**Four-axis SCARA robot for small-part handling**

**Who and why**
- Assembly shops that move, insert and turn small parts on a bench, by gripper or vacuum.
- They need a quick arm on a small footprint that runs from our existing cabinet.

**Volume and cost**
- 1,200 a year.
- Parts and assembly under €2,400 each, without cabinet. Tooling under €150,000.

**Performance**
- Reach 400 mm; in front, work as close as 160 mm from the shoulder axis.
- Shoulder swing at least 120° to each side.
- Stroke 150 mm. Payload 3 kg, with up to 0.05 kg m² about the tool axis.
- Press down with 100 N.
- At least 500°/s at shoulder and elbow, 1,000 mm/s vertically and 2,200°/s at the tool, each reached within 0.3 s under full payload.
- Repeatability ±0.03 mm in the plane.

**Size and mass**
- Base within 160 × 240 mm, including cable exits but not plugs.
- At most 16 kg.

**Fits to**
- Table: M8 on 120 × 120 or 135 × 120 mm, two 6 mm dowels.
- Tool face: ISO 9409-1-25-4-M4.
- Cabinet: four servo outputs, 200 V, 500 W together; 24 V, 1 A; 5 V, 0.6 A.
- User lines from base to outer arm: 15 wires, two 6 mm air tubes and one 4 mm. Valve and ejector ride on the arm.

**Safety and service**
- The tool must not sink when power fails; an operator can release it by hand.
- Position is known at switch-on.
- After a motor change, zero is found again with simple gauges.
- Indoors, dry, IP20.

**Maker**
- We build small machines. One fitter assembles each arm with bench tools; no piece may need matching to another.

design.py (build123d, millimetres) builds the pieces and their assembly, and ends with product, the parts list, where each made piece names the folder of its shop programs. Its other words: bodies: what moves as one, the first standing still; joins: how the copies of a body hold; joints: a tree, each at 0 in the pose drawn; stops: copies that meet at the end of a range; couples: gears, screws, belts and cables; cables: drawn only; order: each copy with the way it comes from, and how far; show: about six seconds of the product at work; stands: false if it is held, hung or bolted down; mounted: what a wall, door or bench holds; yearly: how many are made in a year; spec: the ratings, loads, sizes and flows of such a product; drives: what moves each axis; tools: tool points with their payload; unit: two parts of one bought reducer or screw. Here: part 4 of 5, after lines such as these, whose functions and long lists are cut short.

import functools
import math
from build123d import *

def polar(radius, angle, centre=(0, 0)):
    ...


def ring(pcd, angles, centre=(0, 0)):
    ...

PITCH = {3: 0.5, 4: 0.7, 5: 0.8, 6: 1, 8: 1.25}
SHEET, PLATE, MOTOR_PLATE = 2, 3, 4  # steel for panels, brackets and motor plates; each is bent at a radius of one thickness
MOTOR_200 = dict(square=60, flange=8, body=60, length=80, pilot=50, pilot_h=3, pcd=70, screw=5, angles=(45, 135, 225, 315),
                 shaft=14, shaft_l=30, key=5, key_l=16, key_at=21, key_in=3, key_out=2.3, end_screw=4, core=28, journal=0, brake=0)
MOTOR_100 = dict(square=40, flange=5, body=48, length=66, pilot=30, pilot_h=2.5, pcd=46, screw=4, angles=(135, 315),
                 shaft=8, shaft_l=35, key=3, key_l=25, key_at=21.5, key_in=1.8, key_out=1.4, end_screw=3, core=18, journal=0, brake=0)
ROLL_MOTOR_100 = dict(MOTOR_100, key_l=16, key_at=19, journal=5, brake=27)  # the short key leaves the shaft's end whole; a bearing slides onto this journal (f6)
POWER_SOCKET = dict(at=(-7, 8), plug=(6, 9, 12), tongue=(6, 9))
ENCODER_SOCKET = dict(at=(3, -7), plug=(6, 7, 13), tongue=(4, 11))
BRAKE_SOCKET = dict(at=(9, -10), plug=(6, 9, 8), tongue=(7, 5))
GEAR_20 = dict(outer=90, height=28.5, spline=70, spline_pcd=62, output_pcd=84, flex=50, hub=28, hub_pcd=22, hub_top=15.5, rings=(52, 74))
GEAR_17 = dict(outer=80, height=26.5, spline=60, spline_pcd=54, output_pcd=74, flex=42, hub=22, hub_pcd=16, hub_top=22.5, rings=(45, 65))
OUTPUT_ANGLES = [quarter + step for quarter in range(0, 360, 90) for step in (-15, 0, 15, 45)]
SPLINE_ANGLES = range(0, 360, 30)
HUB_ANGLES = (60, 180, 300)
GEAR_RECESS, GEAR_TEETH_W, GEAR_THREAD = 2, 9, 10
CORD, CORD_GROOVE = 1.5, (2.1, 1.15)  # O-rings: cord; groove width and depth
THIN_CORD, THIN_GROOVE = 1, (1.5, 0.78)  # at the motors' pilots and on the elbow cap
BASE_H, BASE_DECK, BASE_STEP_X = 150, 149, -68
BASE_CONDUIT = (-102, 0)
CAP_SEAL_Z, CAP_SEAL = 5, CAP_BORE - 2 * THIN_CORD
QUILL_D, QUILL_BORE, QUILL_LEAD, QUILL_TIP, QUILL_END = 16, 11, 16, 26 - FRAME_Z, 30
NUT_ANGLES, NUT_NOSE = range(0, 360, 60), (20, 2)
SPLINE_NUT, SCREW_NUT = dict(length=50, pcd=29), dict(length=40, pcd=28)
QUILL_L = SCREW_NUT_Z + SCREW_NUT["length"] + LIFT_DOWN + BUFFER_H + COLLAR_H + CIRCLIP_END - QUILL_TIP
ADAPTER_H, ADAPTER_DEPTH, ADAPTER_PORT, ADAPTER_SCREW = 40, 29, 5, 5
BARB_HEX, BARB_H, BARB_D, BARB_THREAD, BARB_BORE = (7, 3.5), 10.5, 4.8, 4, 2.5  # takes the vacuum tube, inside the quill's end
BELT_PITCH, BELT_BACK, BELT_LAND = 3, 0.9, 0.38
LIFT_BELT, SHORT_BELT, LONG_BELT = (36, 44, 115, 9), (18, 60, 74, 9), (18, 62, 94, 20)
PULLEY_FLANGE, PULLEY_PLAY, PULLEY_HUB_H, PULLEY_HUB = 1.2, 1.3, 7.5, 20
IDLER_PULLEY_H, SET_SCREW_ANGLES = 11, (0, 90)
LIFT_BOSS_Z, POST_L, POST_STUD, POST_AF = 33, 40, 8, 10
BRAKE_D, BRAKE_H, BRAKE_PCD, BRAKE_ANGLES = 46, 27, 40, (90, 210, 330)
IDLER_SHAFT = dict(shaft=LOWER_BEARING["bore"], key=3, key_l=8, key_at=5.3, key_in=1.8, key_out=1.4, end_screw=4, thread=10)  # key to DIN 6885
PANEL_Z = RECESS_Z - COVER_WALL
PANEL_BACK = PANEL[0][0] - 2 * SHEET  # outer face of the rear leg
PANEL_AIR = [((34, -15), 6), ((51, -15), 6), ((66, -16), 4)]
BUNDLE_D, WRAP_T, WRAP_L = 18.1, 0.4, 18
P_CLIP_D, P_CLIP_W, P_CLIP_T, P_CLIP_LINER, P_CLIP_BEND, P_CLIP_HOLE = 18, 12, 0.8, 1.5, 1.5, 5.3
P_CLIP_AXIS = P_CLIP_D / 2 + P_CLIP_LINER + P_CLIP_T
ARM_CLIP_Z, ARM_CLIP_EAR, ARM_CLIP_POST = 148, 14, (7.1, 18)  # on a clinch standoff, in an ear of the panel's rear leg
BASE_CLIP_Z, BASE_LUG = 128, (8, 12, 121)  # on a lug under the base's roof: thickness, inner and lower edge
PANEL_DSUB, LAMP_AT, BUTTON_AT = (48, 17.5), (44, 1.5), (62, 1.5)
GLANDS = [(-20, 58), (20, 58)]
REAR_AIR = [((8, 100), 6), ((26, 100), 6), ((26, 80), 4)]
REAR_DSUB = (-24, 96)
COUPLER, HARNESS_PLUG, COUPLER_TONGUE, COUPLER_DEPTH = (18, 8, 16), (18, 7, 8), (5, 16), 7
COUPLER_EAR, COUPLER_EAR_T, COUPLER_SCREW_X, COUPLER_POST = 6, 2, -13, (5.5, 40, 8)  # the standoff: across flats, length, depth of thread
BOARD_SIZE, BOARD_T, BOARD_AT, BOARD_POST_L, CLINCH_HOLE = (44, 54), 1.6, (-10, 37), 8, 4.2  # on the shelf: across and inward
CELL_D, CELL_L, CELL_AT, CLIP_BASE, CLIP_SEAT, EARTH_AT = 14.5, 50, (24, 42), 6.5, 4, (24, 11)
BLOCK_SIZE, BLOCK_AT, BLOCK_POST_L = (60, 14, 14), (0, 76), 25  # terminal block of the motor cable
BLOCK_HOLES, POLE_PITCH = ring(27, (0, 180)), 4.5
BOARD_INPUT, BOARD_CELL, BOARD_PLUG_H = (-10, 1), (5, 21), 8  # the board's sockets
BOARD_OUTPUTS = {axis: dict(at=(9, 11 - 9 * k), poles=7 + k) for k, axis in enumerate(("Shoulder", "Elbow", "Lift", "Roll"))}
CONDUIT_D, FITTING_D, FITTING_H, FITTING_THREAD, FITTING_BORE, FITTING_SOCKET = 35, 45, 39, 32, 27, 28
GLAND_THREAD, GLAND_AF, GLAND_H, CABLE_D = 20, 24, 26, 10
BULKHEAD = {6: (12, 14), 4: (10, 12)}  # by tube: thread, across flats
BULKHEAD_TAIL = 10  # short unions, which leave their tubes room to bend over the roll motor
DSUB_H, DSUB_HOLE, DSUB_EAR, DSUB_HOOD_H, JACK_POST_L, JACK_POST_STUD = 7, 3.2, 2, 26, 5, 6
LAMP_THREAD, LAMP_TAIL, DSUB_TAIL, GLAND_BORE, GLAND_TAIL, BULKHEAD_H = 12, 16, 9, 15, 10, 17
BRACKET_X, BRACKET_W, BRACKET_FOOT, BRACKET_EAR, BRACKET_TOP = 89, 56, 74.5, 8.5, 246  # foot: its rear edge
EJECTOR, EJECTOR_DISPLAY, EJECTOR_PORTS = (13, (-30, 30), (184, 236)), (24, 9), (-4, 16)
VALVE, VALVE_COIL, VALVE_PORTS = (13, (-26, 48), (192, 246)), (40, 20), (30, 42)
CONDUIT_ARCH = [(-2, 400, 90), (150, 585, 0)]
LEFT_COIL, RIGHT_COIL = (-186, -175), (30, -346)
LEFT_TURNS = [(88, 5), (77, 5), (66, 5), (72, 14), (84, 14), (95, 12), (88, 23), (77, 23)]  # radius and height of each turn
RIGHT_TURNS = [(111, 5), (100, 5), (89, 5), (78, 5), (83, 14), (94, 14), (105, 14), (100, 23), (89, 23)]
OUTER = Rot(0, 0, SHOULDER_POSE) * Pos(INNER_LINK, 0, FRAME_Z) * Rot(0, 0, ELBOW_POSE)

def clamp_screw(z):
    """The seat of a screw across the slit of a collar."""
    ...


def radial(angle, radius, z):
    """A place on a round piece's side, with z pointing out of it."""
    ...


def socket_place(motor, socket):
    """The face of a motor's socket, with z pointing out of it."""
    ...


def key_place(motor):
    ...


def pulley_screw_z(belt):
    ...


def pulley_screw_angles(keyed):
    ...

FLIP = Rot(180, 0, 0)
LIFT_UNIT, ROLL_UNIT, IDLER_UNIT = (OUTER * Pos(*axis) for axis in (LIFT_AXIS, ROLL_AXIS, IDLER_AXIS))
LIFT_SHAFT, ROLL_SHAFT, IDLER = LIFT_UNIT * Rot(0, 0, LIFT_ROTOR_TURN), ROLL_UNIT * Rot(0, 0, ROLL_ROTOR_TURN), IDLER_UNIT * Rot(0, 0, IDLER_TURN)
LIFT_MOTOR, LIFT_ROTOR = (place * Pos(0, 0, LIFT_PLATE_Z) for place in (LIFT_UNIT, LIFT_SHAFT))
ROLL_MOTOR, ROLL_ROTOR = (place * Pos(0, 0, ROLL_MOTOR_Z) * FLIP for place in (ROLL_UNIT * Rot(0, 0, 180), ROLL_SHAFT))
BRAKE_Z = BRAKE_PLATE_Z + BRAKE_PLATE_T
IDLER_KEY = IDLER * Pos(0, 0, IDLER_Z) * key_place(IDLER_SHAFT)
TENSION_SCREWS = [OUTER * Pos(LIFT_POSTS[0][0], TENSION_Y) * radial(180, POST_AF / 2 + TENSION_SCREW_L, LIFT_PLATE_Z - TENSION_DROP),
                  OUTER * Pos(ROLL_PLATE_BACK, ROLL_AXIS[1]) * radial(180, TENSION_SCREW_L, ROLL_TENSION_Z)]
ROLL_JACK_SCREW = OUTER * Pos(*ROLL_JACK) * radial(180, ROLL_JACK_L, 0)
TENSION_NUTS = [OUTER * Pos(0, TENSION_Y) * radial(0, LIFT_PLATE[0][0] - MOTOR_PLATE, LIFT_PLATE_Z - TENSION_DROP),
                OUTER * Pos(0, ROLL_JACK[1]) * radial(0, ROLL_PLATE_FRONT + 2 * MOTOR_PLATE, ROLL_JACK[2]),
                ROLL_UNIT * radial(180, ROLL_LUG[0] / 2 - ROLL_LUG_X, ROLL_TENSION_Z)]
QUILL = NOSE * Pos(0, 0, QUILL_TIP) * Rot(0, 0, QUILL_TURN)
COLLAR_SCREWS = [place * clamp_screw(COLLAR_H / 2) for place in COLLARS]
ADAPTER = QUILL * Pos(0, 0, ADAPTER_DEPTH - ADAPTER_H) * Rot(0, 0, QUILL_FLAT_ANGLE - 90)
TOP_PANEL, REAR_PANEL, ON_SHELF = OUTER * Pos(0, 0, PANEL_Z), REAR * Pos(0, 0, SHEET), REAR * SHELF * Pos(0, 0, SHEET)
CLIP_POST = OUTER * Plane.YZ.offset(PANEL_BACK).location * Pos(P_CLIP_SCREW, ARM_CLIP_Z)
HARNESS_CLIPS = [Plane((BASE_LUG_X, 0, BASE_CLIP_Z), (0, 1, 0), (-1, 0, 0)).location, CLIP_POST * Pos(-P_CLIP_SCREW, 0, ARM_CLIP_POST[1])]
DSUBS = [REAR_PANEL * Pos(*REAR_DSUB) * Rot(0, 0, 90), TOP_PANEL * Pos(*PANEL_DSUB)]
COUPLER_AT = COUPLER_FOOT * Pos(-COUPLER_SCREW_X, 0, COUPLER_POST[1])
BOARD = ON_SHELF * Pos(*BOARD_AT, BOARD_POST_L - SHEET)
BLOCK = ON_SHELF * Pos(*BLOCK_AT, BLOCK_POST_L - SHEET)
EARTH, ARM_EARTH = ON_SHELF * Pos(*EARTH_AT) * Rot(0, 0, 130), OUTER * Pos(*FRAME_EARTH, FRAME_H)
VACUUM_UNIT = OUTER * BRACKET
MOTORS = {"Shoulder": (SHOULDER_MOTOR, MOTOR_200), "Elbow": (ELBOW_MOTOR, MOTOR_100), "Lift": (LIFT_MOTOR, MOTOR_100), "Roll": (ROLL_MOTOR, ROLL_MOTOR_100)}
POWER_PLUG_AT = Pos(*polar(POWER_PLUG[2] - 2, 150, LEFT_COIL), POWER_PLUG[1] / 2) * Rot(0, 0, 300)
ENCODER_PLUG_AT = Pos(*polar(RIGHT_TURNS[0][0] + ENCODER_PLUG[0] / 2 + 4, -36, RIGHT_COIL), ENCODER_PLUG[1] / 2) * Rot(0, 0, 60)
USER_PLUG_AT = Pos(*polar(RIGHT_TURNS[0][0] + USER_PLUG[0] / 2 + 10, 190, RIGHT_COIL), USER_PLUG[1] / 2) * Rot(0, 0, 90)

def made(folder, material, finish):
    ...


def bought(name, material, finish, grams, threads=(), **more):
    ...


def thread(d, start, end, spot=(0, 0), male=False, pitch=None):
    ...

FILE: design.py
def motor_pieces(axis, motor, name, grams):
    end = motor["shaft_l"]
    return {f"{axis} stator": bought(name, "aluminium, steel and copper", "black paint", grams[0]),
            f"{axis} encoder": bought(name, "PBT-GF30", "black plastic", grams[1]),
            f"{axis} rotor": bought(name, "steel and magnets", "bright steel", grams[2], [thread(motor["end_screw"], end, end - GEAR_THREAD)])}


def reducer_pieces(axis, gear, name, grams):
    top, hub = gear["height"], gear["hub_top"]
    return {f"{axis} circular spline": bought(name, "cast iron", "grey steel", grams[0], [thread(3, 0, GEAR_THREAD, at) for at in ring(gear["spline_pcd"], SPLINE_ANGLES)]),
            f"{axis} flexspline": bought(name, "alloy steel", "bright steel", grams[1], [thread(3, top, top - GEAR_THREAD - 1, at) for at in ring(gear["output_pcd"], OUTPUT_ANGLES)]),
            f"{axis} wave generator": bought(name, "bearing steel", "bright steel", grams[2], [thread(3, hub, hub - GEAR_THREAD, at) for at in ring(gear["hub_pcd"], HUB_ANGLES)]),
            **{f"{axis} {side} seal": {"bought": f"ORING {bore}x{CORD}", "material": "rubber NBR"} for side, bore in zip(("inner", "outer"), gear["rings"])}}


def quill_nut(nut, grams):
    return bought(QUILL_SET, "bearing steel 100Cr6", "bright steel", grams, [thread(4, 0, -GEAR_THREAD, at) for at in ring(nut["pcd"], NUT_ANGLES)])


def small_pulley(belt, bore, keyed, grams):
    z = pulley_screw_z(belt)
    screws = [{"male": False, "d": 4, "pitch": PITCH[4], "from": [*polar(PULLEY_HUB / 2, angle), z], "to": [*polar(bore / 2, angle), z]} for angle in pulley_screw_angles(keyed)]
    return bought(f"timing pulley 3GT, {belt[0]} teeth, for a belt {belt[3]} wide, bore {bore}, flanged", "aluminium", "aluminium", grams, screws)


def timing_belt(belt):
    name = f"high-torque timing belt 3GT, glass cord, {belt[3]} wide, endless, {belt[2] * BELT_PITCH} long, {belt[2]} teeth"
    return bought(name, "rubber", "black rubber", round(0.0075 * belt[2] * belt[3], 1), flexible=True)


def post(name, size, length, stud, material, finish, grams):
    return bought(name, material, finish, grams, [thread(size, 0, -stud, male=True), thread(size, length, length - min(2 * size, length - 1))])


def key_piece(shaft, grams):
    return bought(f"parallel key DIN6885 A {shaft['key']} x {shaft['key']} x {shaft['key_l']}, steel C45", "steel C45", "bright steel", grams)


def lock_nut(d, pitch, height, material, finish, grams):
    return bought(f"locknut M{d} x {pitch}", material, finish, grams, [thread(d, 0, height, pitch=pitch)])


def panel_thread(d, pitch, length):
    return [thread(d, 0, -length, male=True, pitch=pitch)]


SERVO_200, SERVO_100, ROLL_SERVO = (f"AC servo motor {watts} W, 200 V, {amps} A, 6000 rpm, flange {motor['square']}, "
                                    f"keyed shaft {motor['shaft']} x {motor['shaft_l']}{', its end f6' if motor['journal'] else ''}, keyway {motor['key_l']} long, with shaft seal and absolute encoder"
                                    f"{', and spring-applied holding brake 0.32 N m, 24 V, 7 W' if motor['brake'] else ''}"
                                    for watts, amps, motor in ((200, 1.6, MOTOR_200), (100, 1.1, MOTOR_100), (100, 1.1, ROLL_MOTOR_100)))
QUILL_SET = f"ball screw spline {QUILL_D} x {QUILL_LEAD}, hollow shaft {QUILL_L} long, with rotary screw nut and rotary spline nut"
BRAKE = "spring-applied brake 0.5 N m, 24 V, 7 W, 6000 rpm, bore 8, 46 x 25 on a 2 mm flange, with varistor"
SOLENOID_VALVE, VACUUM_EJECTOR = "solenoid valve 3/2, 24 V, 1.5 W, on its sub-base, push-in ports 6", "vacuum ejector with pressure switch and display, push-in ports 6"
P_CLIP = f"P-clip DIN 3016-1, {P_CLIP_D} x {P_CLIP_W}, rubber-lined steel, M5"
CAST, BAR, STEEL_SHEET = "aluminium A356", "aluminium 6061-T6", "steel DC01"
GREY = "#d6d3cf paint"

STANDARD_PARTS = {
    "ISO4762 M3x8": ["Brake hub screw"],
    "ISO4762 M3x10": ["Shoulder hub screw", "Elbow hub screw"],
    "ISO4762 M3x16": ["Shoulder spline screw", "Shoulder output screw", "Elbow spline screw", "Elbow output screw", "Valve screw", "Ejector screw"],
    "ISO4762 M3x20": ["Block screw"],
    "ISO4762 M3x35": ["Brake screw"],
    "ISO4762 M4x8": ["Earth screw"],
    "ISO4762 M4x10": ["Motor screw", "Panel leg screw"],
    "ISO4762 M4x12": ["Shoulder flange screw", "Shoulder shaft screw", "Elbow motor screw", "Nut bearing screw", "Collar screw", "Adapter clamp screw", "Roll plate screw",
                      "Cartridge screw", "Cover screw"],
    "ISO4762 M4x16": ["Frame screw", "Roll pulley screw", "Tension screw"],
    "ISO4762 M4x20": ["Lift pulley screw"],
    "ISO4762 M4x22": ["Roll motor screw"],
    "ISO4762 M4x30": ["Housing screw"],
    "ISO4762 M5x12": ["Lift plate screw"],
    "ISO4762 M5x16": ["Shoulder motor screw"],
    "ISO4762 M6x10": ["Elbow stop screw"],
    "ISO4762 M8x16": ["Shoulder stop screw"],
    "ISO4017 M4x20": ["Roll tension screw"],
    "ISO7380 M3x5": ["Clip screw", "Plug screw"],
    "ISO7380 M3x8": ["Elbow cap screw", "Nut cover screw", "Board screw", "Coupler screw"],
    "ISO7380 M4x8": ["Panel screw", "Brake post screw"],
    "ISO7380 M4x10": ["Bracket screw", "Rear plate screw", "Idler end screw"],
    "ISO7380 M4x12": ["Brake plate screw"],
    "ISO7380 M5x10": ["Harness clip screw"],
    "ISO4026 M4x5": ["Pulley set screw", "Idler set screw"],
    "ISO4026 M5x8": ["Adapter screw"],
    "ISO7089 M4": ["Roll plate washer", "Cover washer"],
    "ISO7089 M5": ["Lift plate washer"],
    "ISO2338 3x10": ["Housing dowel", "Flange dowel"],
    "ISO4032 M3": ["Jack nut"],
    "ISO4032 M4": ["Earth nut", "Tension nut"],
    "STUD M4x10": ["Earth stud"],
    "CLINCH M4": ["Clinch nut"],
    "STANDOFF M3x6": ["Clip standoff"],
    "STANDOFF M3x8": ["Board standoff"],
    "STANDOFF M3x25": ["Block standoff"],
    "STANDOFF M5x18": ["Harness standoff"],
    "BEARING 688": ["Outboard bearing outer", "Outboard bearing inner"],
    "BEARING 6000": ["Idler bearing outer", "Idler bearing inner"],
    "BEARING 6201": ["Upper idler bearing outer", "Upper idler bearing inner"],
}

pieces = {
    "Base": made("base", CAST, GREY),
    "Inner arm": made("inner_arm", CAST, GREY),
    "Outer arm frame": made("frame", CAST, "#f0f1f4 paint"),
    "Nut housing": made("nut_housing", CAST, "aluminium"),
    "Cover": made("cover", "PC-ABS V0", "#f4f5f8 plastic"),
    "Nut cover": made("nut_cover", "ABS", "#f4f5f8 plastic"),
    "Shoulder flange": made("shoulder_flange", BAR, "aluminium"),
    "Elbow flange": made("elbow_flange", BAR, "aluminium"),
    "Shoulder washer": made("shoulder_washer", "steel C45", "bright steel"),
    "Elbow washer": made("elbow_washer", "steel C45", "bright steel"),
    "Elbow cap": made("elbow_cap", BAR, "aluminium"),
    "Shoulder bush": made("shoulder_bush", "alloy steel 42CrMo4", "zinc steel"),
    "Shoulder stop": made("shoulder_stop", "TPU", "#dcd8d0 plastic"),
    "Elbow bush": made("elbow_bush", "alloy steel 42CrMo4", "zinc steel"),
    "Elbow stop": made("elbow_stop", "TPU", "#dcd8d0 plastic"),
    "Stop collar": made("stop_collar", BAR, "aluminium"),
    "Buffer": made("buffer", "TPU", "#d9731a plastic"),
    "Tool adapter": made("tool_adapter", BAR, "aluminium"),
    "Lift pulley": made("lift_pulley", BAR, "aluminium"),
    "Roll pulley": made("roll_pulley", BAR, "aluminium"),
    "Idler pulley": made("idler_pulley", BAR, "aluminium"),
    "Idler shaft": made("idler_shaft", "steel C45", "bright steel"),
    "Idler cartridge": made("idler_cartridge", BAR, "aluminium"),
    "Lift plate": made("lift_plate", STEEL_SHEET, "zinc steel"),
    "Roll plate": made("roll_plate", STEEL_SHEET, "zinc steel"),
    "Roll bracket": made("roll_bracket", BAR, "aluminium"),
    "Nut plate": made("nut_plate", STEEL_SHEET, "zinc steel"),
    "Brake plate": made("brake_plate", BAR, "aluminium"),
    "Brake post": made("brake_post", BAR, "aluminium"),
    "Top panel": made("top_panel", STEEL_SHEET, "zinc steel"),
    "Rear plate": made("rear_plate", STEEL_SHEET, "zinc steel"),
    "Valve bracket": made("valve_bracket", STEEL_SHEET, "zinc steel"),
    "Battery board": made("battery_board", "FR4", "green plastic"),
    **motor_pieces("Shoulder", MOTOR_200, SERVO_200, (680, 60, 190)),
    **{name: piece for axis in ("Elbow", "Lift") for name, piece in motor_pieces(axis, MOTOR_100, SERVO_100, (350, 30, 90)).items()},
    **motor_pieces("Roll", ROLL_MOTOR_100, ROLL_SERVO, (350, 30, 105)),
    "Roll brake": bought(ROLL_SERVO, "aluminium, steel and copper", "black paint", 185),
    **reducer_pieces("Shoulder", GEAR_20, "strain wave reducer, hat unit 20 with crossed roller bearing, 50 to 1, 25 N m", (300, 400, 110)),
    **reducer_pieces("Elbow", GEAR_17, "strain wave reducer, hat unit 17 with crossed roller bearing, 50 to 1, 16 N m", (210, 290, 75)),
    **{name: {"bought": f"ORING {bore}x{THIN_CORD}", "material": "rubber NBR"}
       for name, bore in (("Shoulder motor seal", MOTOR_200["pilot"]), ("Elbow motor seal", MOTOR_100["pilot"]), ("Cap seal", CAP_SEAL))},
    "Shoulder key": key_piece(MOTOR_200, 2.9),
    "Motor key": key_piece(MOTOR_100, 1.7),
    "Roll key": key_piece(ROLL_MOTOR_100, 1.1),
    "Idler key": key_piece(IDLER_SHAFT, 0.5),
    "Motor plug": bought("keyed servo power plug, 4 poles, 250 V, 5 A", "PBT-GF30 V0", "black plastic", 3),
    "Encoder lead plug": bought("keyed servo encoder plug, 7 poles, 30 V, 1 A", "PBT-GF30 V0", "grey plastic", 2),
    "Brake plug": bought("keyed servo brake plug, 2 poles, 30 V, 1 A", "PBT-GF30 V0", "white plastic", 1),
    "Quill": bought(QUILL_SET, "bearing steel 100Cr6", "bright steel", 290),
    "Quill circlip": bought("shaft circlip DIN 471 16 x 1, groove 15.2 x 1.1", "spring steel", "blackened spring steel", 0.8),
    "Nut bearing": bought(QUILL_SET, "bearing steel 100Cr6", "bright steel", 180),
    "Spline nut": quill_nut(SPLINE_NUT, 270),
    "Screw nut": quill_nut(SCREW_NUT, 230),
    "Lift motor pulley": small_pulley(LIFT_BELT, MOTOR_100["shaft"], True, 35),
    "Roll motor pulley": small_pulley(SHORT_BELT, MOTOR_100["shaft"], True, 11),
    "Idler small pulley": small_pulley(LONG_BELT, IDLER_SHAFT["shaft"], False, 13),
    "Idler washer": bought("large or penny washer ISO7093 M4, 12 x 1, zinc steel", "mild steel", "zinc steel", 0.8),
    "Brake hub washer": bought("penny washer M3, 12 x 1, zinc steel", "mild steel", "zinc steel", 0.8),
    "Outboard shim": bought("precision shim ring 8 x 10 x 0.5", "spring steel", "bright steel", 0.1),
    "Lift belt": timing_belt(LIFT_BELT),
    "Short roll belt": timing_belt(SHORT_BELT),
    "Long roll belt": timing_belt(LONG_BELT),
    "Brake": bought(BRAKE, "mild steel S235", "zinc steel", 200),
    "Brake disc": bought(BRAKE, "steel hub, aluminium disc with linings", "black linings", 15),
    "Lift post": post(f"male-female hexagon standoff M5 x {POST_L} + {POST_STUD}, {POST_AF} across flats, aluminium with steel stud", 5, POST_L, POST_STUD, "aluminium", "aluminium", 11),
    "Jack post": post("D-sub jack post M3", 3, JACK_POST_L, JACK_POST_STUD, "steel", "zinc steel", 1),
    "Conduit fitting": bought("straight fitting for corrugated conduit 34.5, M32 x 1.5", "PA6", "black plastic", 28, panel_thread(FITTING_THREAD, 1.5, GLAND_TAIL)),
    "Conduit locknut": lock_nut(FITTING_THREAD, 1.5, 4, "brass", "nickel", 11),
    "Cable gland": bought("cable gland M20 x 1.5 with strain relief, for cables of 6 to 12", "PA6", "black plastic", 11, panel_thread(GLAND_THREAD, 1.5, GLAND_TAIL)),
    "Gland locknut": lock_nut(GLAND_THREAD, 1.5, 5, "PA6", "black plastic", 1.5),
    **{f"Air fitting {tube}": bought(f"push-in bulkhead union for tube {tube}, {BULKHEAD_H + BULKHEAD_TAIL} long", "brass", "brass", 3 * tube, panel_thread(d, 1, BULKHEAD_TAIL - 3))
       for tube, (d, _) in BULKHEAD.items()},
    **{f"Air fitting nut {tube}": lock_nut(d, 1, 3, "brass", "nickel", 1.4) for tube, (d, _) in BULKHEAD.items()},
    "User socket": bought("D-sub socket, 15 poles, shell size A, 30 V, 1 A", "steel and PBT", "nickel", 9),
    "User coupler": bought("latching in-line socket, 16 poles, pitch 2, with fixing ear, 30 V, 1 A", "PA6 V0", "white plastic", 2.5),
    "Harness plug": bought("latching in-line plug, 16 poles, pitch 2, 30 V, 1 A", "PA6 V0", "white plastic", 2),
    "Coupler standoff": bought(f"hexagon standoff M3 x {COUPLER_POST[1]}, female-female, {COUPLER_POST[0]} across flats, brass", "brass", "brass", 8.2,
                               [thread(3, 0, COUPLER_POST[2]), thread(3, COUPLER_POST[1], COUPLER_POST[1] - COUPLER_POST[2])]),
    "Run lamp": bought("pilot lamp 24 V, 20 mA, for a 12 mm panel hole", "brass", "#e8a020 plastic", 5, panel_thread(LAMP_THREAD, 0.75, LAMP_TAIL)),

    "Brake button": bought("momentary changeover push button 24 V, 2 A, M12", "brass", "nickel", 7, panel_thread(LAMP_THREAD, 0.75, LAMP_TAIL)),
    "Pilot nut": lock_nut(LAMP_THREAD, 0.75, 2, "brass", "nickel", 1),
    "Valve": bought(SOLENOID_VALVE, "aluminium", "#8d8b84 paint", 130),
    "Valve coil": bought(SOLENOID_VALVE, "copper and PBT", "black plastic", 30),
    "Ejector": bought(VACUUM_EJECTOR, "PBT", "#b9b8b0 plastic", 55),
    "Ejector display": bought(VACUUM_EJECTOR, "PC", "#9c3040 plastic", 1),
    "Backup cell": bought("lithium thionyl chloride primary cell ER14505, 3.6 V, with leads and plug", "steel", "#6a4a9c plastic", 19),
    "Cell clip": bought("screw-mount clip for 14.5 round", "PA6", "white plastic", 2),
    "Terminal block": bought("plug-in terminal block, 20 poles in two rows, 300 V, 8 A", "PA6 V0", "green plastic", 30),
    "Tube barb": bought("barb fitting M5 for tube 6 x 4, with sealing washer", "brass", "nickel", 2, panel_thread(ADAPTER_PORT, PITCH[ADAPTER_PORT], BARB_THREAD)),
    "Harness clip": bought(P_CLIP, "zinc steel", "zinc steel", 7.5),
    "Harness clip liner": bought(P_CLIP, "rubber", "black rubber", 1.9, flexible=True),
    "Harness wrap": bought("self-fusing silicone tape, wound on under tension", "silicone", "black rubber", 0.5, flexible=True),
    "Valve plug": bought("D-sub plug, 15 poles, shell size A, with hood, 30 V, 1 A", "steel and PBT", "black plastic", 15),
    "User plug": bought("hooded D-sub plug, 15 poles, 30 V, 1 A", "steel and PBT", "#ece8d8 plastic", 25),
    "Earth washer": bought("serrated lock washer DIN6798 A 4.3", "spring steel", "zinc steel", 0.2),
    "Earth terminal": bought("bare ring terminal M4, 1.5 mm2", "copper", "tin", 1),
    "Power plug": bought("hooded motor plug, 20 poles, 250 V, 10 A", "PA6 V0", "black plastic", 45),
    "Encoder plug": bought("hooded encoder plug, 20 poles and screened shell, 30 V, 1 A", "PA6", "#8fa9d6 plastic", 45),
    **{name: {"bought": standard} for standard, names in STANDARD_PARTS.items() for name in names},
}
for name in ("Shoulder flange screw", "Shoulder stop screw", "Elbow stop screw", "Rear plate screw", "Panel screw", "Bracket screw", "Cover screw", "Collar screw", "Earth screw"):
    pieces[name]["finish"] = "zinc steel"


# Product: order of assembly

def copies(name, last=1, first=1):
    return [f"{name}-{number}" for number in range(first, last + 1)]


def point(place, *xyz):
    return list((place * Pos(*xyz)).position)


def way(place, *xyz):
    return list((place * Pos(*xyz)).position - place.position)


ABOVE, BELOW, BEHIND = [0, 0, 1], [0, 0, -1], [-1, 0, 0]


def put(names, side, travel=40):
    """Side is a direction, or a place along whose z the pieces come."""
    return {"put": names if isinstance(names, list) else [names], "from": side if isinstance(side, list) else way(side, 0, 0, 1), "travel": travel}


def start(*names):
    return {"put": list(names)}


def group(name, *steps):
    return {"group": name, "steps": list(steps)}


def lay_belt(name):
    """The endless belt is laid round both pulleys with their centres slid together; the lift belt comes in hanging round the quill"""
    return {"put": [name], "in_place": "wound"}


def motor_group(axis, key, rotor_place):
    (place, motor), number = MOTORS[axis], list(MOTORS).index(axis) + 1
    brake, brake_plug = ([f"{axis} brake-1"], ["Brake plug-1"]) if motor["brake"] else ([], [])
    return group(f"{axis} motor", start(f"{axis} stator-1", *brake, f"{axis} encoder-1", f"{axis} rotor-1"), put(key, rotor_place * key_place(motor), 40),
                 put([f"Motor plug-{number}", f"Encoder lead plug-{number}", *brake_plug], place * socket_place(motor, POWER_SOCKET), 10))


def drive_steps(axis, key, out, back, motor_screws, hub_screws):
    """A reducer, its flange and its motor, built on the bench; out is the side of the reducer's output."""
    return [group(f"{axis} reducer", start(f"{axis} circular spline-1", f"{axis} flexspline-1", f"{axis} wave generator-1"),
                  put(f"{axis} inner seal-1", back, 10), put(f"{axis} outer seal-1", out, 10)),
            motor_group(axis, key, MOTORS[axis][0]),
            group(f"{axis} drive", start(f"{axis} flange-1"), put(f"@{axis} reducer", out), put(copies(f"{axis} spline screw", len(SPLINE_ANGLES)), back),
                  put(f"{axis} motor seal-1", back, 10), put(f"@{axis} motor", back, 50), put(copies(f"{axis} motor screw", motor_screws), back, 90), put(f"{axis} washer-1", out), put(hub_screws, out))]


def stop_steps(axis, first, last, side):
    return [put(copies(f"{axis} {part}", last, first), side, 25) for part in ("bush", "stop", "stop screw")]


def clip_steps(index, side, travel):
    """The harness is taped where it lies in the open clip of the base (1) or of the outer arm (2), and the screw closes the clip on it."""
    return [put([f"Harness clip-{index}", f"Harness clip liner-{index}"], side, travel), {"put": [f"Harness wrap-{index}"], "in_place": "wound"},
            put(f"Harness clip screw-{index}", HARNESS_CLIPS[index - 1], 45)]


def panel_steps(index, out, back, nuts):
    """The air fittings and the user socket of the rear plate (1) or the top panel (2)."""
    return [put([*copies("Air fitting 6", 2 * index, 2 * index - 1), f"Air fitting 4-{index}", f"User socket-{index}"], out),
            put([*copies("Air fitting nut 6", 2 * index, 2 * index - 1), f"Air fitting nut 4-{index}"], back, 20),
            put(copies("Jack post", 2 * index, 2 * index - 1), out), put(nuts, back, 12)]


# Screws into metal are set with medium threadlocker: M3 at 2 N m (0.8 in tapped sheet), M4 at 3, M5 at 6, M6 at 8, M8 at 20.
# Those that clamp plastic have a nylon patch and take 0.5 N m. The reducers are greased before their motors go on.
# Each belt is set by its tension screw to half its peak pull, so that no span goes slack, and little more, to spare the bearings:
# 34 to 37 N (lift), 55 to 60 N (short) and 170 to 185 N (long).
order = [
    *drive_steps("Shoulder", "Shoulder key-1", ABOVE, BELOW, 4, [*copies("Shoulder hub screw", 3), "Shoulder shaft screw-1"]),
    *drive_steps("Elbow", "Motor key-1", BELOW, ABOVE, 2, copies("Elbow hub screw", 4)),
    motor_group("Lift", "Motor key-2", LIFT_ROTOR),
    motor_group("Roll", "Roll key-1", ROLL_ROTOR),
    # The outboard bearing slides on flush by hand, so that the motor's own bearings take no thrust; the pulley is set against the shim.
    # Its inner ring is bedded in retaining compound (medium strength, 120 C), which cures with the motor in its bracket and keeps the ring from creeping
    group("roll drive", start("@Roll motor"), put("Roll motor pulley-1", BELOW), put("Outboard shim-1", BELOW, 10),
          put(["Outboard bearing outer-1", "Outboard bearing inner-1"], BELOW, 10), put("Pulley set screw-2", ROLL_SHAFT * radial(0, 0, 0), 15)),
    # Each idler bearing is pressed on by its inner ring, with the shaft's far end on the anvil
    group("spindle", start("Idler shaft-1"), put(["Upper idler bearing outer-1", "Upper idler bearing inner-1"], ABOVE, 50)),
    group("idler", start("Idler cartridge-1"), put("@spindle", ABOVE), put(["Idler bearing outer-1", "Idler bearing inner-1"], BELOW, 25), put("Idler key-1", IDLER_KEY, 15),
          put("Idler small pulley-1", ABOVE), *[put(name, IDLER * radial(angle, 0, 0), 15) for name, angle in zip(copies("Idler set screw", 2), SET_SCREW_ANGLES)]),
    group("roll unit", start("Roll plate-1"), put("Roll tension screw-1", ROLL_JACK_SCREW, 20), put("Tension nut-2", TENSION_NUTS[1], 12),
          put("@idler", ABOVE), put(copies("Cartridge screw", 4), BELOW),
          put("Roll bracket-1", ABOVE), put("@roll drive", ABOVE), put("Nut plate-1", BELOW), put(copies("Roll motor screw", 2), ABOVE, 110),
          put("Idler pulley-1", BELOW), put("Idler washer-1", BELOW), put("Idler end screw-1", BELOW),
          lay_belt("Short roll belt-1"), put("Tension nut-3", TENSION_NUTS[2], 12), put("Tension screw-2", TENSION_SCREWS[1], 20)),
    group("lift unit", start("Lift plate-1"), put(copies("Brake post", 2), ABOVE), put(copies("Brake post screw", 2), BELOW),
          put("Tension screw-1", TENSION_SCREWS[0], 20), put("Tension nut-1", TENSION_NUTS[0], 12),
          put("@Lift motor", BELOW), put(copies("Motor screw", 2), BELOW, 80), put("Lift motor pulley-1", ABOVE), put("Pulley set screw-1", LIFT_SHAFT * radial(0, 0, 0), 15)),
    # The screw nut never leaves the quill; only the spline nut, whose balls are caged, is slid off. The ring's screws stay finger-tight until the quill has run through its stroke
    group("quill unit", start("Quill-1", "Screw nut-1", "Nut bearing-2"), put("Nut housing-1", BELOW, 290), put(copies("Nut bearing screw", 12, 7), ABOVE),
          put("Lift pulley-1", BELOW, 280), put(copies("Lift pulley screw", 6), BELOW, 70),
          put("Buffer-2", ABOVE), put("Stop collar-2", ABOVE), put("Quill circlip-1", ABOVE, 10), put("Collar screw-2", COLLAR_SCREWS[1], 20)),
    # The top socket comes wired: its lead's small plug goes down through the cut-out and then, first of the lines, through the conduit
    group("panel", start("Top panel-1"), put(copies("Clinch nut", 6), BELOW, 10), put("Harness standoff-1", CLIP_POST * FLIP, 20),
          put("Conduit fitting-2", ABOVE), put("Conduit locknut-1", BELOW, 20),
          put(["Run lamp-1", "Brake button-1"], ABOVE), put(copies("Pilot nut", 2), BELOW, 20), *panel_steps(2, ABOVE, BELOW, copies("Jack nut", 3, 2)), *clip_steps(2, BELOW, 130)),
    group("rear unit", start("Rear plate-1"), put([*copies("Board standoff", 4), *copies("Block standoff", 2), "Clip standoff-1", "Earth stud-1"], BELOW, 30),
          put("Battery board-1", ABOVE, 130), put(copies("Board screw", 4), ABOVE, 130),
          put(["Cell clip-1", "Earth terminal-1"], ABOVE, 140), put("Earth washer-1", ABOVE, 140), put(["Clip screw-1", "Earth nut-1"], ABOVE, 140), put("Backup cell-1", [1, 0, 0], 70),
          put("Terminal block-1", ABOVE), put(copies("Block screw", 2), ABOVE),
          put(copies("Cable gland", 2), BEHIND), put(copies("Gland locknut", 2), [1, 0, 0], 12), *panel_steps(1, BEHIND, [1, 0, 0], ["Jack nut-1", "Coupler standoff-1"]),
          put("User coupler-1", COUPLER_AT), put("Coupler screw-1", COUPLER_AT)),  # the coupler came through the cut-out on the socket's pigtail
    group("cap", start("Elbow cap-1"), put("Cap seal-1", ABOVE, 10)),
    group("adapter", start("Tool adapter-1"), put("Tube barb-1", ABOVE)),
    group("valve unit", start("Valve bracket-1"), put(["Valve-1", "Valve coil-1"], VACUUM_UNIT), put(copies("Valve screw", 2), VACUUM_UNIT),
          put(["Ejector-1", "Ejector display-1"], VACUUM_UNIT * FLIP), put(copies("Ejector screw", 2), VACUUM_UNIT * FLIP, 20)),

    start("Base-1"), put("Flange dowel-1", ABOVE),
    put("@Shoulder drive", ABOVE, 100), put(copies("Shoulder flange screw", 8), ABOVE, 50),
    put("Conduit fitting-1", ABOVE), *stop_steps("Shoulder", 1, 2, ABOVE),
    put("Inner arm-1", ABOVE), put(copies("Shoulder output screw", len(OUTPUT_ANGLES)), ABOVE),
    *stop_steps("Shoulder", 3, 3, BELOW), *stop_steps("Elbow", 1, 2, ABOVE),
    put("@Elbow drive", ABOVE), put(copies("Elbow output screw", len(OUTPUT_ANGLES)), BELOW), put("@cap", BELOW), put(copies("Elbow cap screw", 4), BELOW),
    put("Outer arm frame-1", ABOVE, 90), put(copies("Frame screw", 8), ABOVE, 90), *stop_steps("Elbow", 3, 3, BELOW),
    put(["Nut bearing-1", "Spline nut-1"], ABOVE, 60), put(copies("Nut bearing screw", 6), ABOVE), put("Roll pulley-1", ABOVE), put(copies("Roll pulley screw", 6), ABOVE),
    put("@roll unit", ABOVE, 80), lay_belt("Long roll belt-1"),
    put([*copies("Lift post", 3), *copies("Housing dowel", 2)], ABOVE, 90), put("@lift unit", ABOVE, 130),
    put("@quill unit", ABOVE, 300), put(copies("Housing screw", 4), BELOW), put(copies("Roll plate washer", 3), ABOVE, 80), put(copies("Roll plate screw", 3), ABOVE, 80),
    lay_belt("Lift belt-1"), put(copies("Lift plate washer", 3), ABOVE), put(copies("Lift plate screw", 3), ABOVE),
    put("Brake plate-1", ABOVE), put(copies("Brake plate screw", 2), ABOVE),
    put(["Brake-1", "Brake disc-1"], ABOVE), put(copies("Brake screw", 3), ABOVE), put("Brake hub washer-1", ABOVE), put("Brake hub screw-1", ABOVE),
    put("Nut cover-1", BELOW, 190), put(copies("Nut cover screw", 3), BELOW),
    put("Buffer-1", BELOW, 55), put("Stop collar-1", BELOW, 45), put("Collar screw-1", COLLAR_SCREWS[0], 20),
    # The panel comes with its conduit and harness. The cover is threaded over their free end, and only then does that end go into the base
    put("@panel", ABOVE, 150), put(copies("Panel leg screw", 2), ABOVE, 180), *[put(name, ABOVE, 80) for name in ("Earth terminal-2", "Earth washer-2", "Earth screw-1")],
    put("Cover-1", ABOVE, 180), put(copies("Cover washer", 4), ABOVE, 260), put(copies("Cover screw", 4), ABOVE, 260), put(copies("Panel screw", 4), ABOVE),
    *clip_steps(1, BEHIND, 50),
    # The rear unit is held just behind the base while the harness is plugged into it
    group("plugged rear unit", start("@rear unit"), put("Harness plug-1", COUPLER_AT, 20)), put("@plugged rear unit", BEHIND, 100), put(copies("Rear plate screw", 4), BEHIND),
    put("@valve unit", ABOVE, 130), put(copies("Bracket screw", 2), ABOVE, 130), put("Valve plug-1", ABOVE), put(copies("Plug screw", 2), ABOVE),
    put("@adapter", BELOW, 30), put(["Adapter screw-1", *copies("Adapter clamp screw", 2)], ADAPTER * clamp_screw(0), 25),
    put(["Power plug-1", "Encoder plug-1", "User plug-1"], ABOVE),
]


# Product: cables

CLIP_ENDS = [z + WRAP_L / 2 + 1 for z in (BASE_DECK - BASE_CLIP_Z, PANEL_Z - ARM_CLIP_Z)]  # the lines run side by side to so far under each fitting
ARM_CLIP_X = PANEL_BACK + ARM_CLIP_POST[1] + P_CLIP_AXIS  # the arm's clip, off its fitting's axis
UPWARD, DOWNWARD, AHEAD, BACK = (0, 0, 1), (0, 0, -1), (1, 0, 0), (-1, 0, 0)
ARCH = Pos(*BASE_CONDUIT) * Rot(0, 0, math.degrees(math.atan2(OUTER.position.Y - BASE_CONDUIT[1], OUTER.position.X - BASE_CONDUIT[0])))


def run(body, place, *stations):
    """Stations are a point and a heading, in the coordinates of place."""
    return [[body, point(place, *at), way(place, *Vector(*heading).normalized())] for at, heading in stations]


def backward(stations):
    return [[body, at, [-part for part in heading]] for body, at, heading in stations[::-1]]


def cable(d, finish, *runs):
    return {"d": d, "finish": finish, "through": [station for stations in runs for station in stations]}


def conduit(x, y, base_z, arm_z, shift=0):
    """The way through the conduit from the base up, for the line that enters the outer arm at x, y; it ends so far above the seats of the fittings."""
    out, across, _ = way(ARCH.inverse() * OUTER, x, y, 0)
    arch = [run(body, ARCH, ((along - out * math.sin(math.radians(heading)), across, z + out * math.cos(math.radians(heading))), (polar(1, heading)[0], 0, polar(1, heading)[1])))[0]
            for body, (along, z, heading) in zip(("base", "inner arm"), CONDUIT_ARCH)]
    return [*run("base", ARCH, *[((-out, across, BASE_DECK + z), UPWARD) for z in (base_z, FITTING_H + 10)]), *arch,
            *run("outer arm", TOP_PANEL, ((x, y, FITTING_H + 10), DOWNWARD), ((x + shift, y, arm_z), DOWNWARD))]


def harness(d, finish, spot, in_base, *in_arm):
    return cable(d, finish, in_base, conduit(*spot, -CLIP_ENDS[0], -CLIP_ENDS[1], ARM_CLIP_X), *in_arm)


def plug_end(axis, socket, side):
    """Where a lead enters a motor's plug: from the shaft's end (1) or the encoder's (-1)."""
    place, motor = MOTORS[axis]
    height, _, length = socket["plug"]
    return run("base" if axis == "Shoulder" else "outer arm", place * socket_place(motor, socket), ((side * length / 2, 0, height / 2), (-side, 0, 0)))


def in_arm(*stations):
    return run("outer arm", OUTER, *stations)


def from_block(pole, *stations):
    return run("base", BLOCK, ((POLE_PITCH * pole, 0, BLOCK_SIZE[2]), UPWARD)) + run("base", Pos(), *stations)


def from_board(spot, *stations):
    """The stations give slack, so that the rear unit draws out to change the cell with the encoders plugged in."""
    return run("base", BOARD, ((*spot, BOARD_T + BOARD_PLUG_H), UPWARD)) + run("base", Pos(), *stations)


def encoder_lead(axis, side, base_stations, *arm_stations):
    """From the board's socket for an axis of the outer arm to that axis's encoder."""
    return harness(4, ENCODER_LEAD, SLOT[f"{axis.lower()}_encoder"], from_board(BOARD_OUTPUTS[axis]["at"], *base_stations), in_arm(*arm_stations), plug_end(axis, ENCODER_SOCKET, side))


def from_rear(spot, tail, *stations):
    """From the tail of a fitting in the rear plate; the stations make a service loop."""
    return run("base", REAR_PANEL, ((*spot, -tail), DOWNWARD)) + run("base", Pos(), *stations)


def from_coupler(*stations):
    return run("base", COUPLER_AT, ((0, 0, COUPLER[2] + HARNESS_PLUG[2]), UPWARD)) + run("base", Pos(), *stations)


def to_panel(spot, tail, *stations):
    """To the tail of a fitting in the top panel; the stations make a hanging loop."""
    return in_arm(*stations) + run("outer arm", TOP_PANEL, ((*spot, -tail), UPWARD))


def air_line(index, finish, in_base, under_panel):
    (rear, tube), (top, _) = REAR_AIR[index], PANEL_AIR[index]
    return harness(tube, finish, SLOT[f"air_{index + 1}"], from_rear(rear, BULKHEAD_TAIL, *in_base), to_panel(top, BULKHEAD_TAIL, *under_panel))


def under_motor(z, *ending):
    """A loop under the shoulder motor, which lets the rear unit be drawn out with its leads plugged in."""
    return run("base", Pos(), ((5, 20, z), AHEAD), ((25, 0, z), (0, -1, 0)), ((5, -20, z), BACK), *ending)


def on_coil(radius, z, *angles):
    return run("base", Pos(), *[((*polar(radius, angle, RIGHT_COIL), z), (*polar(1, angle + 90), 0)) for angle in angles])


def coil(centre, first, turns):
    """Turns that lie on the table, counter-clockwise from the angle first."""
    stations = []
    for (radius, z), (next_radius, next_z) in zip(turns, turns[1:]):
        for quarter in range(4):
            angle = first + 90 * quarter
            stations.append(((*polar(radius + (next_radius - radius) * quarter / 4, angle, centre), z + (next_z - z) * quarter / 4), (*polar(1, angle + 90), 0)))
    return run("base", Pos(), *stations)


def from_gland(spot, *stations):
    return [*run("base", REAR_PANEL, ((*spot, -GLAND_TAIL), UPWARD), ((*spot, GLAND_H), UPWARD)), *run("base", Pos(), *stations)]


LEAD, ENCODER_LEAD, EARTH_LEAD, AMBER = "black rubber", "dark grey plastic", "#7fb030 plastic", "#b8964a plastic"
# Radius and angle of each line in the bundle, where it touches its neighbours; the encoders' leads lie apart from the motors'
SLOT = {name: polar(*place) for name, place in dict(roll=(6.8, -6), lift=(6.8, 33), elbow=(6.8, 71), user=(6, 119), elbow_encoder=(7, 163), roll_encoder=(7, 196), air_1=(6, 240),
                                                   air_3=(7, 285), brake=(7, 318), air_2=(2, 320), earth=(3.2, 69), lift_encoder=(3.3, 180)).items()}
VALVE_X, VALVE_TOP, EJECTOR_X, EJECTOR_TOP = BRACKET_X + PLATE + VALVE[0] / 2, VALVE[2][1] + VALVE_COIL[1], BRACKET_X - EJECTOR[0] / 2, EJECTOR[2][1] + 8

# Supply. All rails come from the cabinet, which holds the fuses and the earth leakage breaker, the four servo drives, the brake output and the stop circuit that cuts the drives.
#   Motor rail: 200 V three-phase from each drive, J1 1.6 A rated and 5 A peak, J2 to J4 1.1 A and 3.5 A. Power plug, motor cable, terminal block,
#     then one screened lead of 4 x 0.5 mm2 (U, V, W, earth) to each motor's plug. The screens go to the block's earth poles.
#   Earth: from the terminal block to the stud on the rear plate, which is bolted to a bare face of the base, and by a lead of its own to the outer arm's frame.
#   24 V, 1 A: in the motor cable to the terminal block, then a lead of 4 x 0.25 mm2 to the brake release button, which passes the cabinet's brake output
#     on to the J3 and J4 brakes (0.29 A each, then held at 12 V) or feeds both directly while it is pressed. A two-core lead runs from the button to each;
#     the coils lie in parallel, across the J3 brake's varistor. Two of the four cores go on to the run lamp (20 mA).
#   5 V, 0.6 A: encoder plug, encoder cable, battery board, then one screened lead of 6 x 0.14 mm2 to each encoder's plug. The cable has ten pairs of 0.22 mm2,
#     six for the supply and four serial ones, and every core has a crimp of its own in the board's JST PUD plug (0.13 to 0.33 mm2).
#     The cable's 5.7 m drop 0.10 V and the longest lead 0.05 V, so that each encoder gets 4.85 V or more, of the 4.75 V that it needs.
#     Each screen has a pin on the board, and reaches the earthed rear plate through the board's four screws.
#   3.6 V, 0.2 mA: the backup cell, through the battery board's resistor and diode, keeps the four encoders' turn counts.
#     A double-layer capacitor of 0.1 F behind the diode keeps them for four minutes while the cell is changed.
#   User lines, 30 V, 0.5 A: fifteen cores from the rear D-sub to the in-line connector behind it, and from there to the top D-sub,
#     whose plug feeds the valve's coil (24 V, 60 mA) and the ejector's pressure switch.
#   Air, 6 bar: rear fitting, conduit, top fitting, valve, ejector. The vacuum goes down the quill to the barb and the adapter's M5 port.
cables = [
    cable(CONDUIT_D, "black plastic", conduit(0, 0, FITTING_H - FITTING_SOCKET, FITTING_H - FITTING_SOCKET)),
    cable(CABLE_D, LEAD, run("base", BLOCK, ((GLANDS[1][0], -BLOCK_SIZE[1] / 2, BLOCK_SIZE[2] / 2), (0, -1, 0))),
          from_gland(GLANDS[1], ((-188, -45, 33), (0, -1, -1)), ((-205, -92, 8), (-1, -1, 0))), coil(LEFT_COIL, 180, LEFT_TURNS), run("base", POWER_PLUG_AT, ((0, 0, 0), AHEAD))),
    cable(CABLE_D, LEAD, from_board(BOARD_INPUT),
          from_gland(GLANDS[0], ((-192, -6, 32), (0, -1, -1)), ((-212, -62, 5), (-1, -1, 0)), ((*polar(104, 180, LEFT_COIL), 5), (0, -1, 0)), ((-205, -310, 5), (1, -1, 0)), ((-120, -430, 5), (3, -2, 0))),
          coil(RIGHT_COIL, 270, RIGHT_TURNS), run("base", ENCODER_PLUG_AT, ((0, 0, 0), AHEAD))),
    cable(4.5, LEAD, run("base", BLOCK, ((-2.5 * POLE_PITCH, BLOCK_SIZE[1] / 2, BLOCK_SIZE[2] / 2), (0, 1, 0))), under_motor(35, ((-36, -7, 66), UPWARD)), plug_end("Shoulder", POWER_SOCKET, -1)),
    cable(4, ENCODER_LEAD, from_board(BOARD_OUTPUTS["Shoulder"]["at"], ((-52, -1, 54), AHEAD)), under_motor(50, ((-36, 3, 70), UPWARD)), plug_end("Shoulder", ENCODER_SOCKET, -1)),
    harness(4.5, LEAD, SLOT["elbow"], from_block(-1.5, ((-112, 1, 102), (0, -1, 8))), in_arm(((2, 7, 132), (1, 1, -9))), plug_end("Elbow", POWER_SOCKET, -1)),
    encoder_lead("Elbow", -1, [((-63, 27, 66), (0, 7, 8)), ((-81, 35, 92), (-7, -4, 4))], ((-8, 2, 133), (-1, 0, -6))),
    harness(4.5, LEAD, SLOT["lift"], from_block(-4.5, ((-107, -2, 104), (-1, -3, 9))), in_arm(((7, 4, 126), (1, -1, -9))), plug_end("Lift", POWER_SOCKET, 1)),
    encoder_lead("Lift", 1, [((-53, 16, 79), (-2, 1, 7)), ((-100, 4, 107), (-2, -2, 7))]),
    harness(4.5, LEAD, SLOT["roll"], from_block(4.5, ((-100, -20, 94), (-4, 4, 7))),
            in_arm(((19, 6, 119), (4, 4, -3)), ((61, 1, 111), (9, 0, 2)), ((84, -18, 108), (0, -8, -3))), plug_end("Roll", POWER_SOCKET, -1)),
    encoder_lead("Roll", -1, [((-48, 0, 80), (-1, 5, 7))], ((-11, -7, 122), (1, -6, -9)), ((39, -39, 144), (3, 1, 2))),
    harness(4, "grey plastic", SLOT["brake"], from_block(6, ((-52, -32, 75), (-5, -2, 8)), ((-81, -34, 90), (-9, 2, 2))),
            to_panel(BUTTON_AT, LAMP_TAIL, ((28, -3, 119), (9, 4, -2)))),
    cable(2.5, "red plastic", run("outer arm", TOP_PANEL, ((BUTTON_AT[0], BUTTON_AT[1] + 4, -LAMP_TAIL), DOWNWARD)), run("outer arm", LIFT_UNIT, ((0, -12, BRAKE_Z + BRAKE_H), DOWNWARD))),
    cable(2.5, "red plastic", run("outer arm", TOP_PANEL, ((BUTTON_AT[0] + 4, BUTTON_AT[1], -LAMP_TAIL), DOWNWARD)), plug_end("Roll", BRAKE_SOCKET, -1)),
    cable(2.5, "red plastic", run("outer arm", TOP_PANEL, ((*LAMP_AT, -LAMP_TAIL), DOWNWARD)), to_panel((BUTTON_AT[0], BUTTON_AT[1] - 4), LAMP_TAIL, ((53, -0.5, 142), (9, -2, 0)))),
    cable(6, "grey plastic", from_rear(REAR_DSUB, DSUB_TAIL), run("base", COUPLER_AT, ((0, 0, 0), UPWARD))),
    harness(6, "grey plastic", SLOT["user"], from_coupler(((-14, 39, 104), (7, 3, -3)), ((0, 46, 82), (0, 1, -9)), ((-96, 20, 71), (-7, -2, 5))),
            to_panel(PANEL_DSUB, DSUB_TAIL, ((-1, 13, 119), (4, 6, -7)), ((20, 29, 112), (7, 3, 2)), ((41, 29, 131), (1, -1, 2)))),
    air_line(0, "blue plastic", [((-110, -8, 100), AHEAD), ((-35, -36, 92), (2, -2, -7)), ((-49, -33, 57), (-8, 5, -5))],
             [((-2, -11, 95), (4, -7, -7)), ((14, -32, 92), (8, -9, 7)), ((23, -38, 117), (-1, 2, 9))]),
    air_line(1, "white plastic", [((-45, -18, 90), (5, 6, -7)), ((-45, -3, 68), (-5, 4, -7)), ((-69, 1, 57), (-5, -1, 0))],
             [((19, 0, 115), (9, 4, -2)), ((52, -3, 138), (1, -3, 2))]),
    air_line(2, "blue plastic", [((-69, -34, 58), (8, 2, -1)), ((-46, -18, 77), (0, 3, 7))], [((12, -14, 125), (9, -4, 0)), ((40, -16, 141), AHEAD)]),
    cable(2, "red plastic", run("base", ON_SHELF * Pos(*CELL_AT, CLIP_BASE + CELL_D / 2) * Rot(0, -50, 0), ((0, CELL_L / 3, CELL_D / 2), UPWARD)), backward(from_board(BOARD_CELL))),
    cable(2.5, EARTH_LEAD, run("base", EARTH, ((14, 0, 2.2), AHEAD)), run("base", ON_SHELF, ((13, 30, 2.2), (0, 1, 0)), ((13.5, 48, 2.2), (0, 1, 0)), ((13.5, 66, 3), (-1, 3, 1))),
          run("base", BLOCK, ((POLE_PITCH, 0, 0), UPWARD))),
    harness(2.5, EARTH_LEAD, SLOT["earth"], from_block(1.5, ((-100, 5, 97), (-4, -3, 4))), in_arm(((3, -24, 62), (-1, -1, -5))), run("outer arm", ARM_EARTH, ((14, 0, 2.2), BACK))),
    cable(6, AMBER, run("outer arm", TOP_PANEL, ((*PANEL_AIR[1][0], BULKHEAD_H), UPWARD)), in_arm(((55, 4, 256), (1, 3, 9)), ((76, 24, 292), (4, 1, 0)), ((VALVE_X, VALVE_PORTS[0], VALVE_TOP + 2), DOWNWARD))),
    cable(6, AMBER, in_arm(((VALVE_X, VALVE_PORTS[1], VALVE_TOP + 2), UPWARD), ((86, 18, 312), (-1, -3, 0)), ((EJECTOR_X, EJECTOR_PORTS[0], EJECTOR_TOP), DOWNWARD))),
    cable(6, AMBER, in_arm(((EJECTOR_X, EJECTOR_PORTS[1], EJECTOR_TOP), UPWARD), ((76, 6, 330), UPWARD), ((104, -4, 362), AHEAD), ((152, -7, 318), (3, 1, -4))),
          run("quill", QUILL, ((0, 0, QUILL_L), DOWNWARD), ((0, 0, BARB_H), DOWNWARD))),
    cable(4, LEAD, in_arm(((VALVE_X, -14, VALVE_TOP), UPWARD), ((78, -14, 286), BACK), ((42, 6, 240), (0, 1, -4))), run("outer arm", DSUBS[1], ((-3, 0, DSUB_HOOD_H), DOWNWARD))),
    cable(3, LEAD, in_arm(((EJECTOR_X, -22, EJECTOR[2][1]), UPWARD), ((72, -12, 254), (-1, 2, 0)), ((62, 14, 228), (-1, 1, -3))), run("outer arm", DSUBS[1], ((3, 0, DSUB_HOOD_H), DOWNWARD))),
    cable(8, LEAD, run("base", USER_PLUG_AT, ((0, 0, 0), BACK)), run("base", Pos(), ((*polar(135, 212, RIGHT_COIL), 24), (2, -1, 1))), on_coil(96, 32, 250, 300, 345)),
    *[cable(2, finish, on_coil(96 + side, 32, 345), on_coil(88 + side, 30, 20, 65, 105)) for side, finish in ((2, "red plastic"), (-2, "blue plastic"))],
]


def hinge(name, on, moves, place, **more):
    return {"name": name, "type": "hinge", "on": on, "moves": moves, "at": point(place, 0, 0, 0), "axis": ABOVE, **more}


def fits(kind, *pairs):
    return [[first, second, kind] for first, second in pairs]


product = {
    "name": "Four-axis SCARA robot, 400 mm reach, 3 kg",
    "yearly": 1200,
    "pieces": pieces,
    "bodies": {
        "base": ["Base-1"],
        "shoulder rotor": ["Shoulder rotor-1", "Shoulder key-1", "Shoulder wave generator-1", "Shoulder washer-1", "Shoulder shaft screw-1", *copies("Shoulder hub screw", 3)],
        "inner arm": ["Inner arm-1", "Shoulder flexspline-1", "Shoulder outer seal-1", *copies("Shoulder output screw", 16), "Shoulder bush-3", "Shoulder stop-3", "Shoulder stop screw-3",
                      "Elbow flexspline-1", "Elbow outer seal-1", *copies("Elbow output screw", 16), "Elbow cap-1", *copies("Elbow cap screw", 4),
                      "Cap seal-1", *copies("Elbow bush", 2), *copies("Elbow stop", 2), *copies("Elbow stop screw", 2)],
        "elbow rotor": ["Elbow rotor-1", "Motor key-1", "Elbow wave generator-1", "Elbow washer-1", *copies("Elbow hub screw", 4)],
        "outer arm": ["Outer arm frame-1", *copies("Frame screw", 8), "Elbow bush-3", "Elbow stop-3", "Elbow stop screw-3", "Elbow flange-1", "Elbow circular spline-1",
                      "Elbow inner seal-1", "Elbow motor seal-1", *copies("Elbow spline screw", 12), *copies("Elbow motor screw", 2),
                      *[f"{axis} {part}-1" for axis in ("Elbow", "Lift", "Roll") for part in ("stator", "encoder")],
                      *copies("Motor screw", 2), *copies("Motor plug", 4, 2), *copies("Encoder lead plug", 4, 2), *copies("Nut bearing", 2), *copies("Nut bearing screw", 12),
                      "Nut housing-1", *copies("Housing dowel", 2), *copies("Housing screw", 4), "Nut cover-1", *copies("Nut cover screw", 3),
                      *copies("Lift post", 3), "Lift plate-1", *copies("Lift plate washer", 3), *copies("Lift plate screw", 3), *copies("Tension screw", 2), *copies("Tension nut", 3), "Lift belt-1",
                      *copies("Brake post", 2), *copies("Brake post screw", 2),
                      "Brake plate-1", *copies("Brake plate screw", 2), "Brake-1", *copies("Brake screw", 3),
                      "Roll plate-1", *copies("Roll plate washer", 3), *copies("Roll plate screw", 3), "Roll tension screw-1", "Nut plate-1", *copies("Roll motor screw", 2),
                      "Roll bracket-1", "Outboard bearing outer-1", "Roll brake-1", "Brake plug-1",
                      *copies("Cartridge screw", 4), "Idler cartridge-1", "Idler bearing outer-1", "Upper idler bearing outer-1", "Short roll belt-1", "Long roll belt-1",
                      "Top panel-1", *copies("Clinch nut", 6), *copies("Panel leg screw", 2), "Conduit fitting-2", "Conduit locknut-1", *copies("Air fitting 6", 4, 3), "Air fitting 4-2",
                      *copies("Air fitting nut 6", 4, 3), "Air fitting nut 4-2", "User socket-2",
                      *copies("Jack post", 4, 3), *copies("Jack nut", 3, 2), "Run lamp-1", "Brake button-1", *copies("Pilot nut", 2),
                      "Harness standoff-1", "Harness clip-2", "Harness clip liner-2", "Harness wrap-2", "Harness clip screw-2",
                      "Earth terminal-2", "Earth washer-2", "Earth screw-1", "Valve plug-1", *copies("Plug screw", 2),
                      "Cover-1", *copies("Cover washer", 4), *copies("Cover screw", 4), *copies("Panel screw", 4), "Valve bracket-1", *copies("Bracket screw", 2),
                      "Valve-1", "Valve coil-1", *copies("Valve screw", 2), "Ejector-1", "Ejector display-1", *copies("Ejector screw", 2)],
        "spline nut": ["Spline nut-1", "Roll pulley-1", *copies("Roll pulley screw", 6)],
        "quill": ["Quill-1", *copies("Stop collar", 2), *copies("Collar screw", 2), *copies("Buffer", 2), "Quill circlip-1",
                  "Tool adapter-1", "Tube barb-1", "Adapter screw-1", *copies("Adapter clamp screw", 2)],
        "screw nut": ["Screw nut-1", "Lift pulley-1", *copies("Lift pulley screw", 6)],
        "lift rotor": ["Lift rotor-1", "Motor key-2", "Lift motor pulley-1", "Pulley set screw-1", "Brake disc-1", "Brake hub washer-1", "Brake hub screw-1"],
        "idler": ["Idler shaft-1", "Idler key-1", "Idler pulley-1", "Idler washer-1", "Idler end screw-1", "Idler small pulley-1", *copies("Idler set screw", 2),
                  "Idler bearing inner-1", "Upper idler bearing inner-1"],
        "roll rotor": ["Roll rotor-1", "Roll key-1", "Roll motor pulley-1", "Pulley set screw-2", "Outboard shim-1", "Outboard bearing inner-1"],
    },
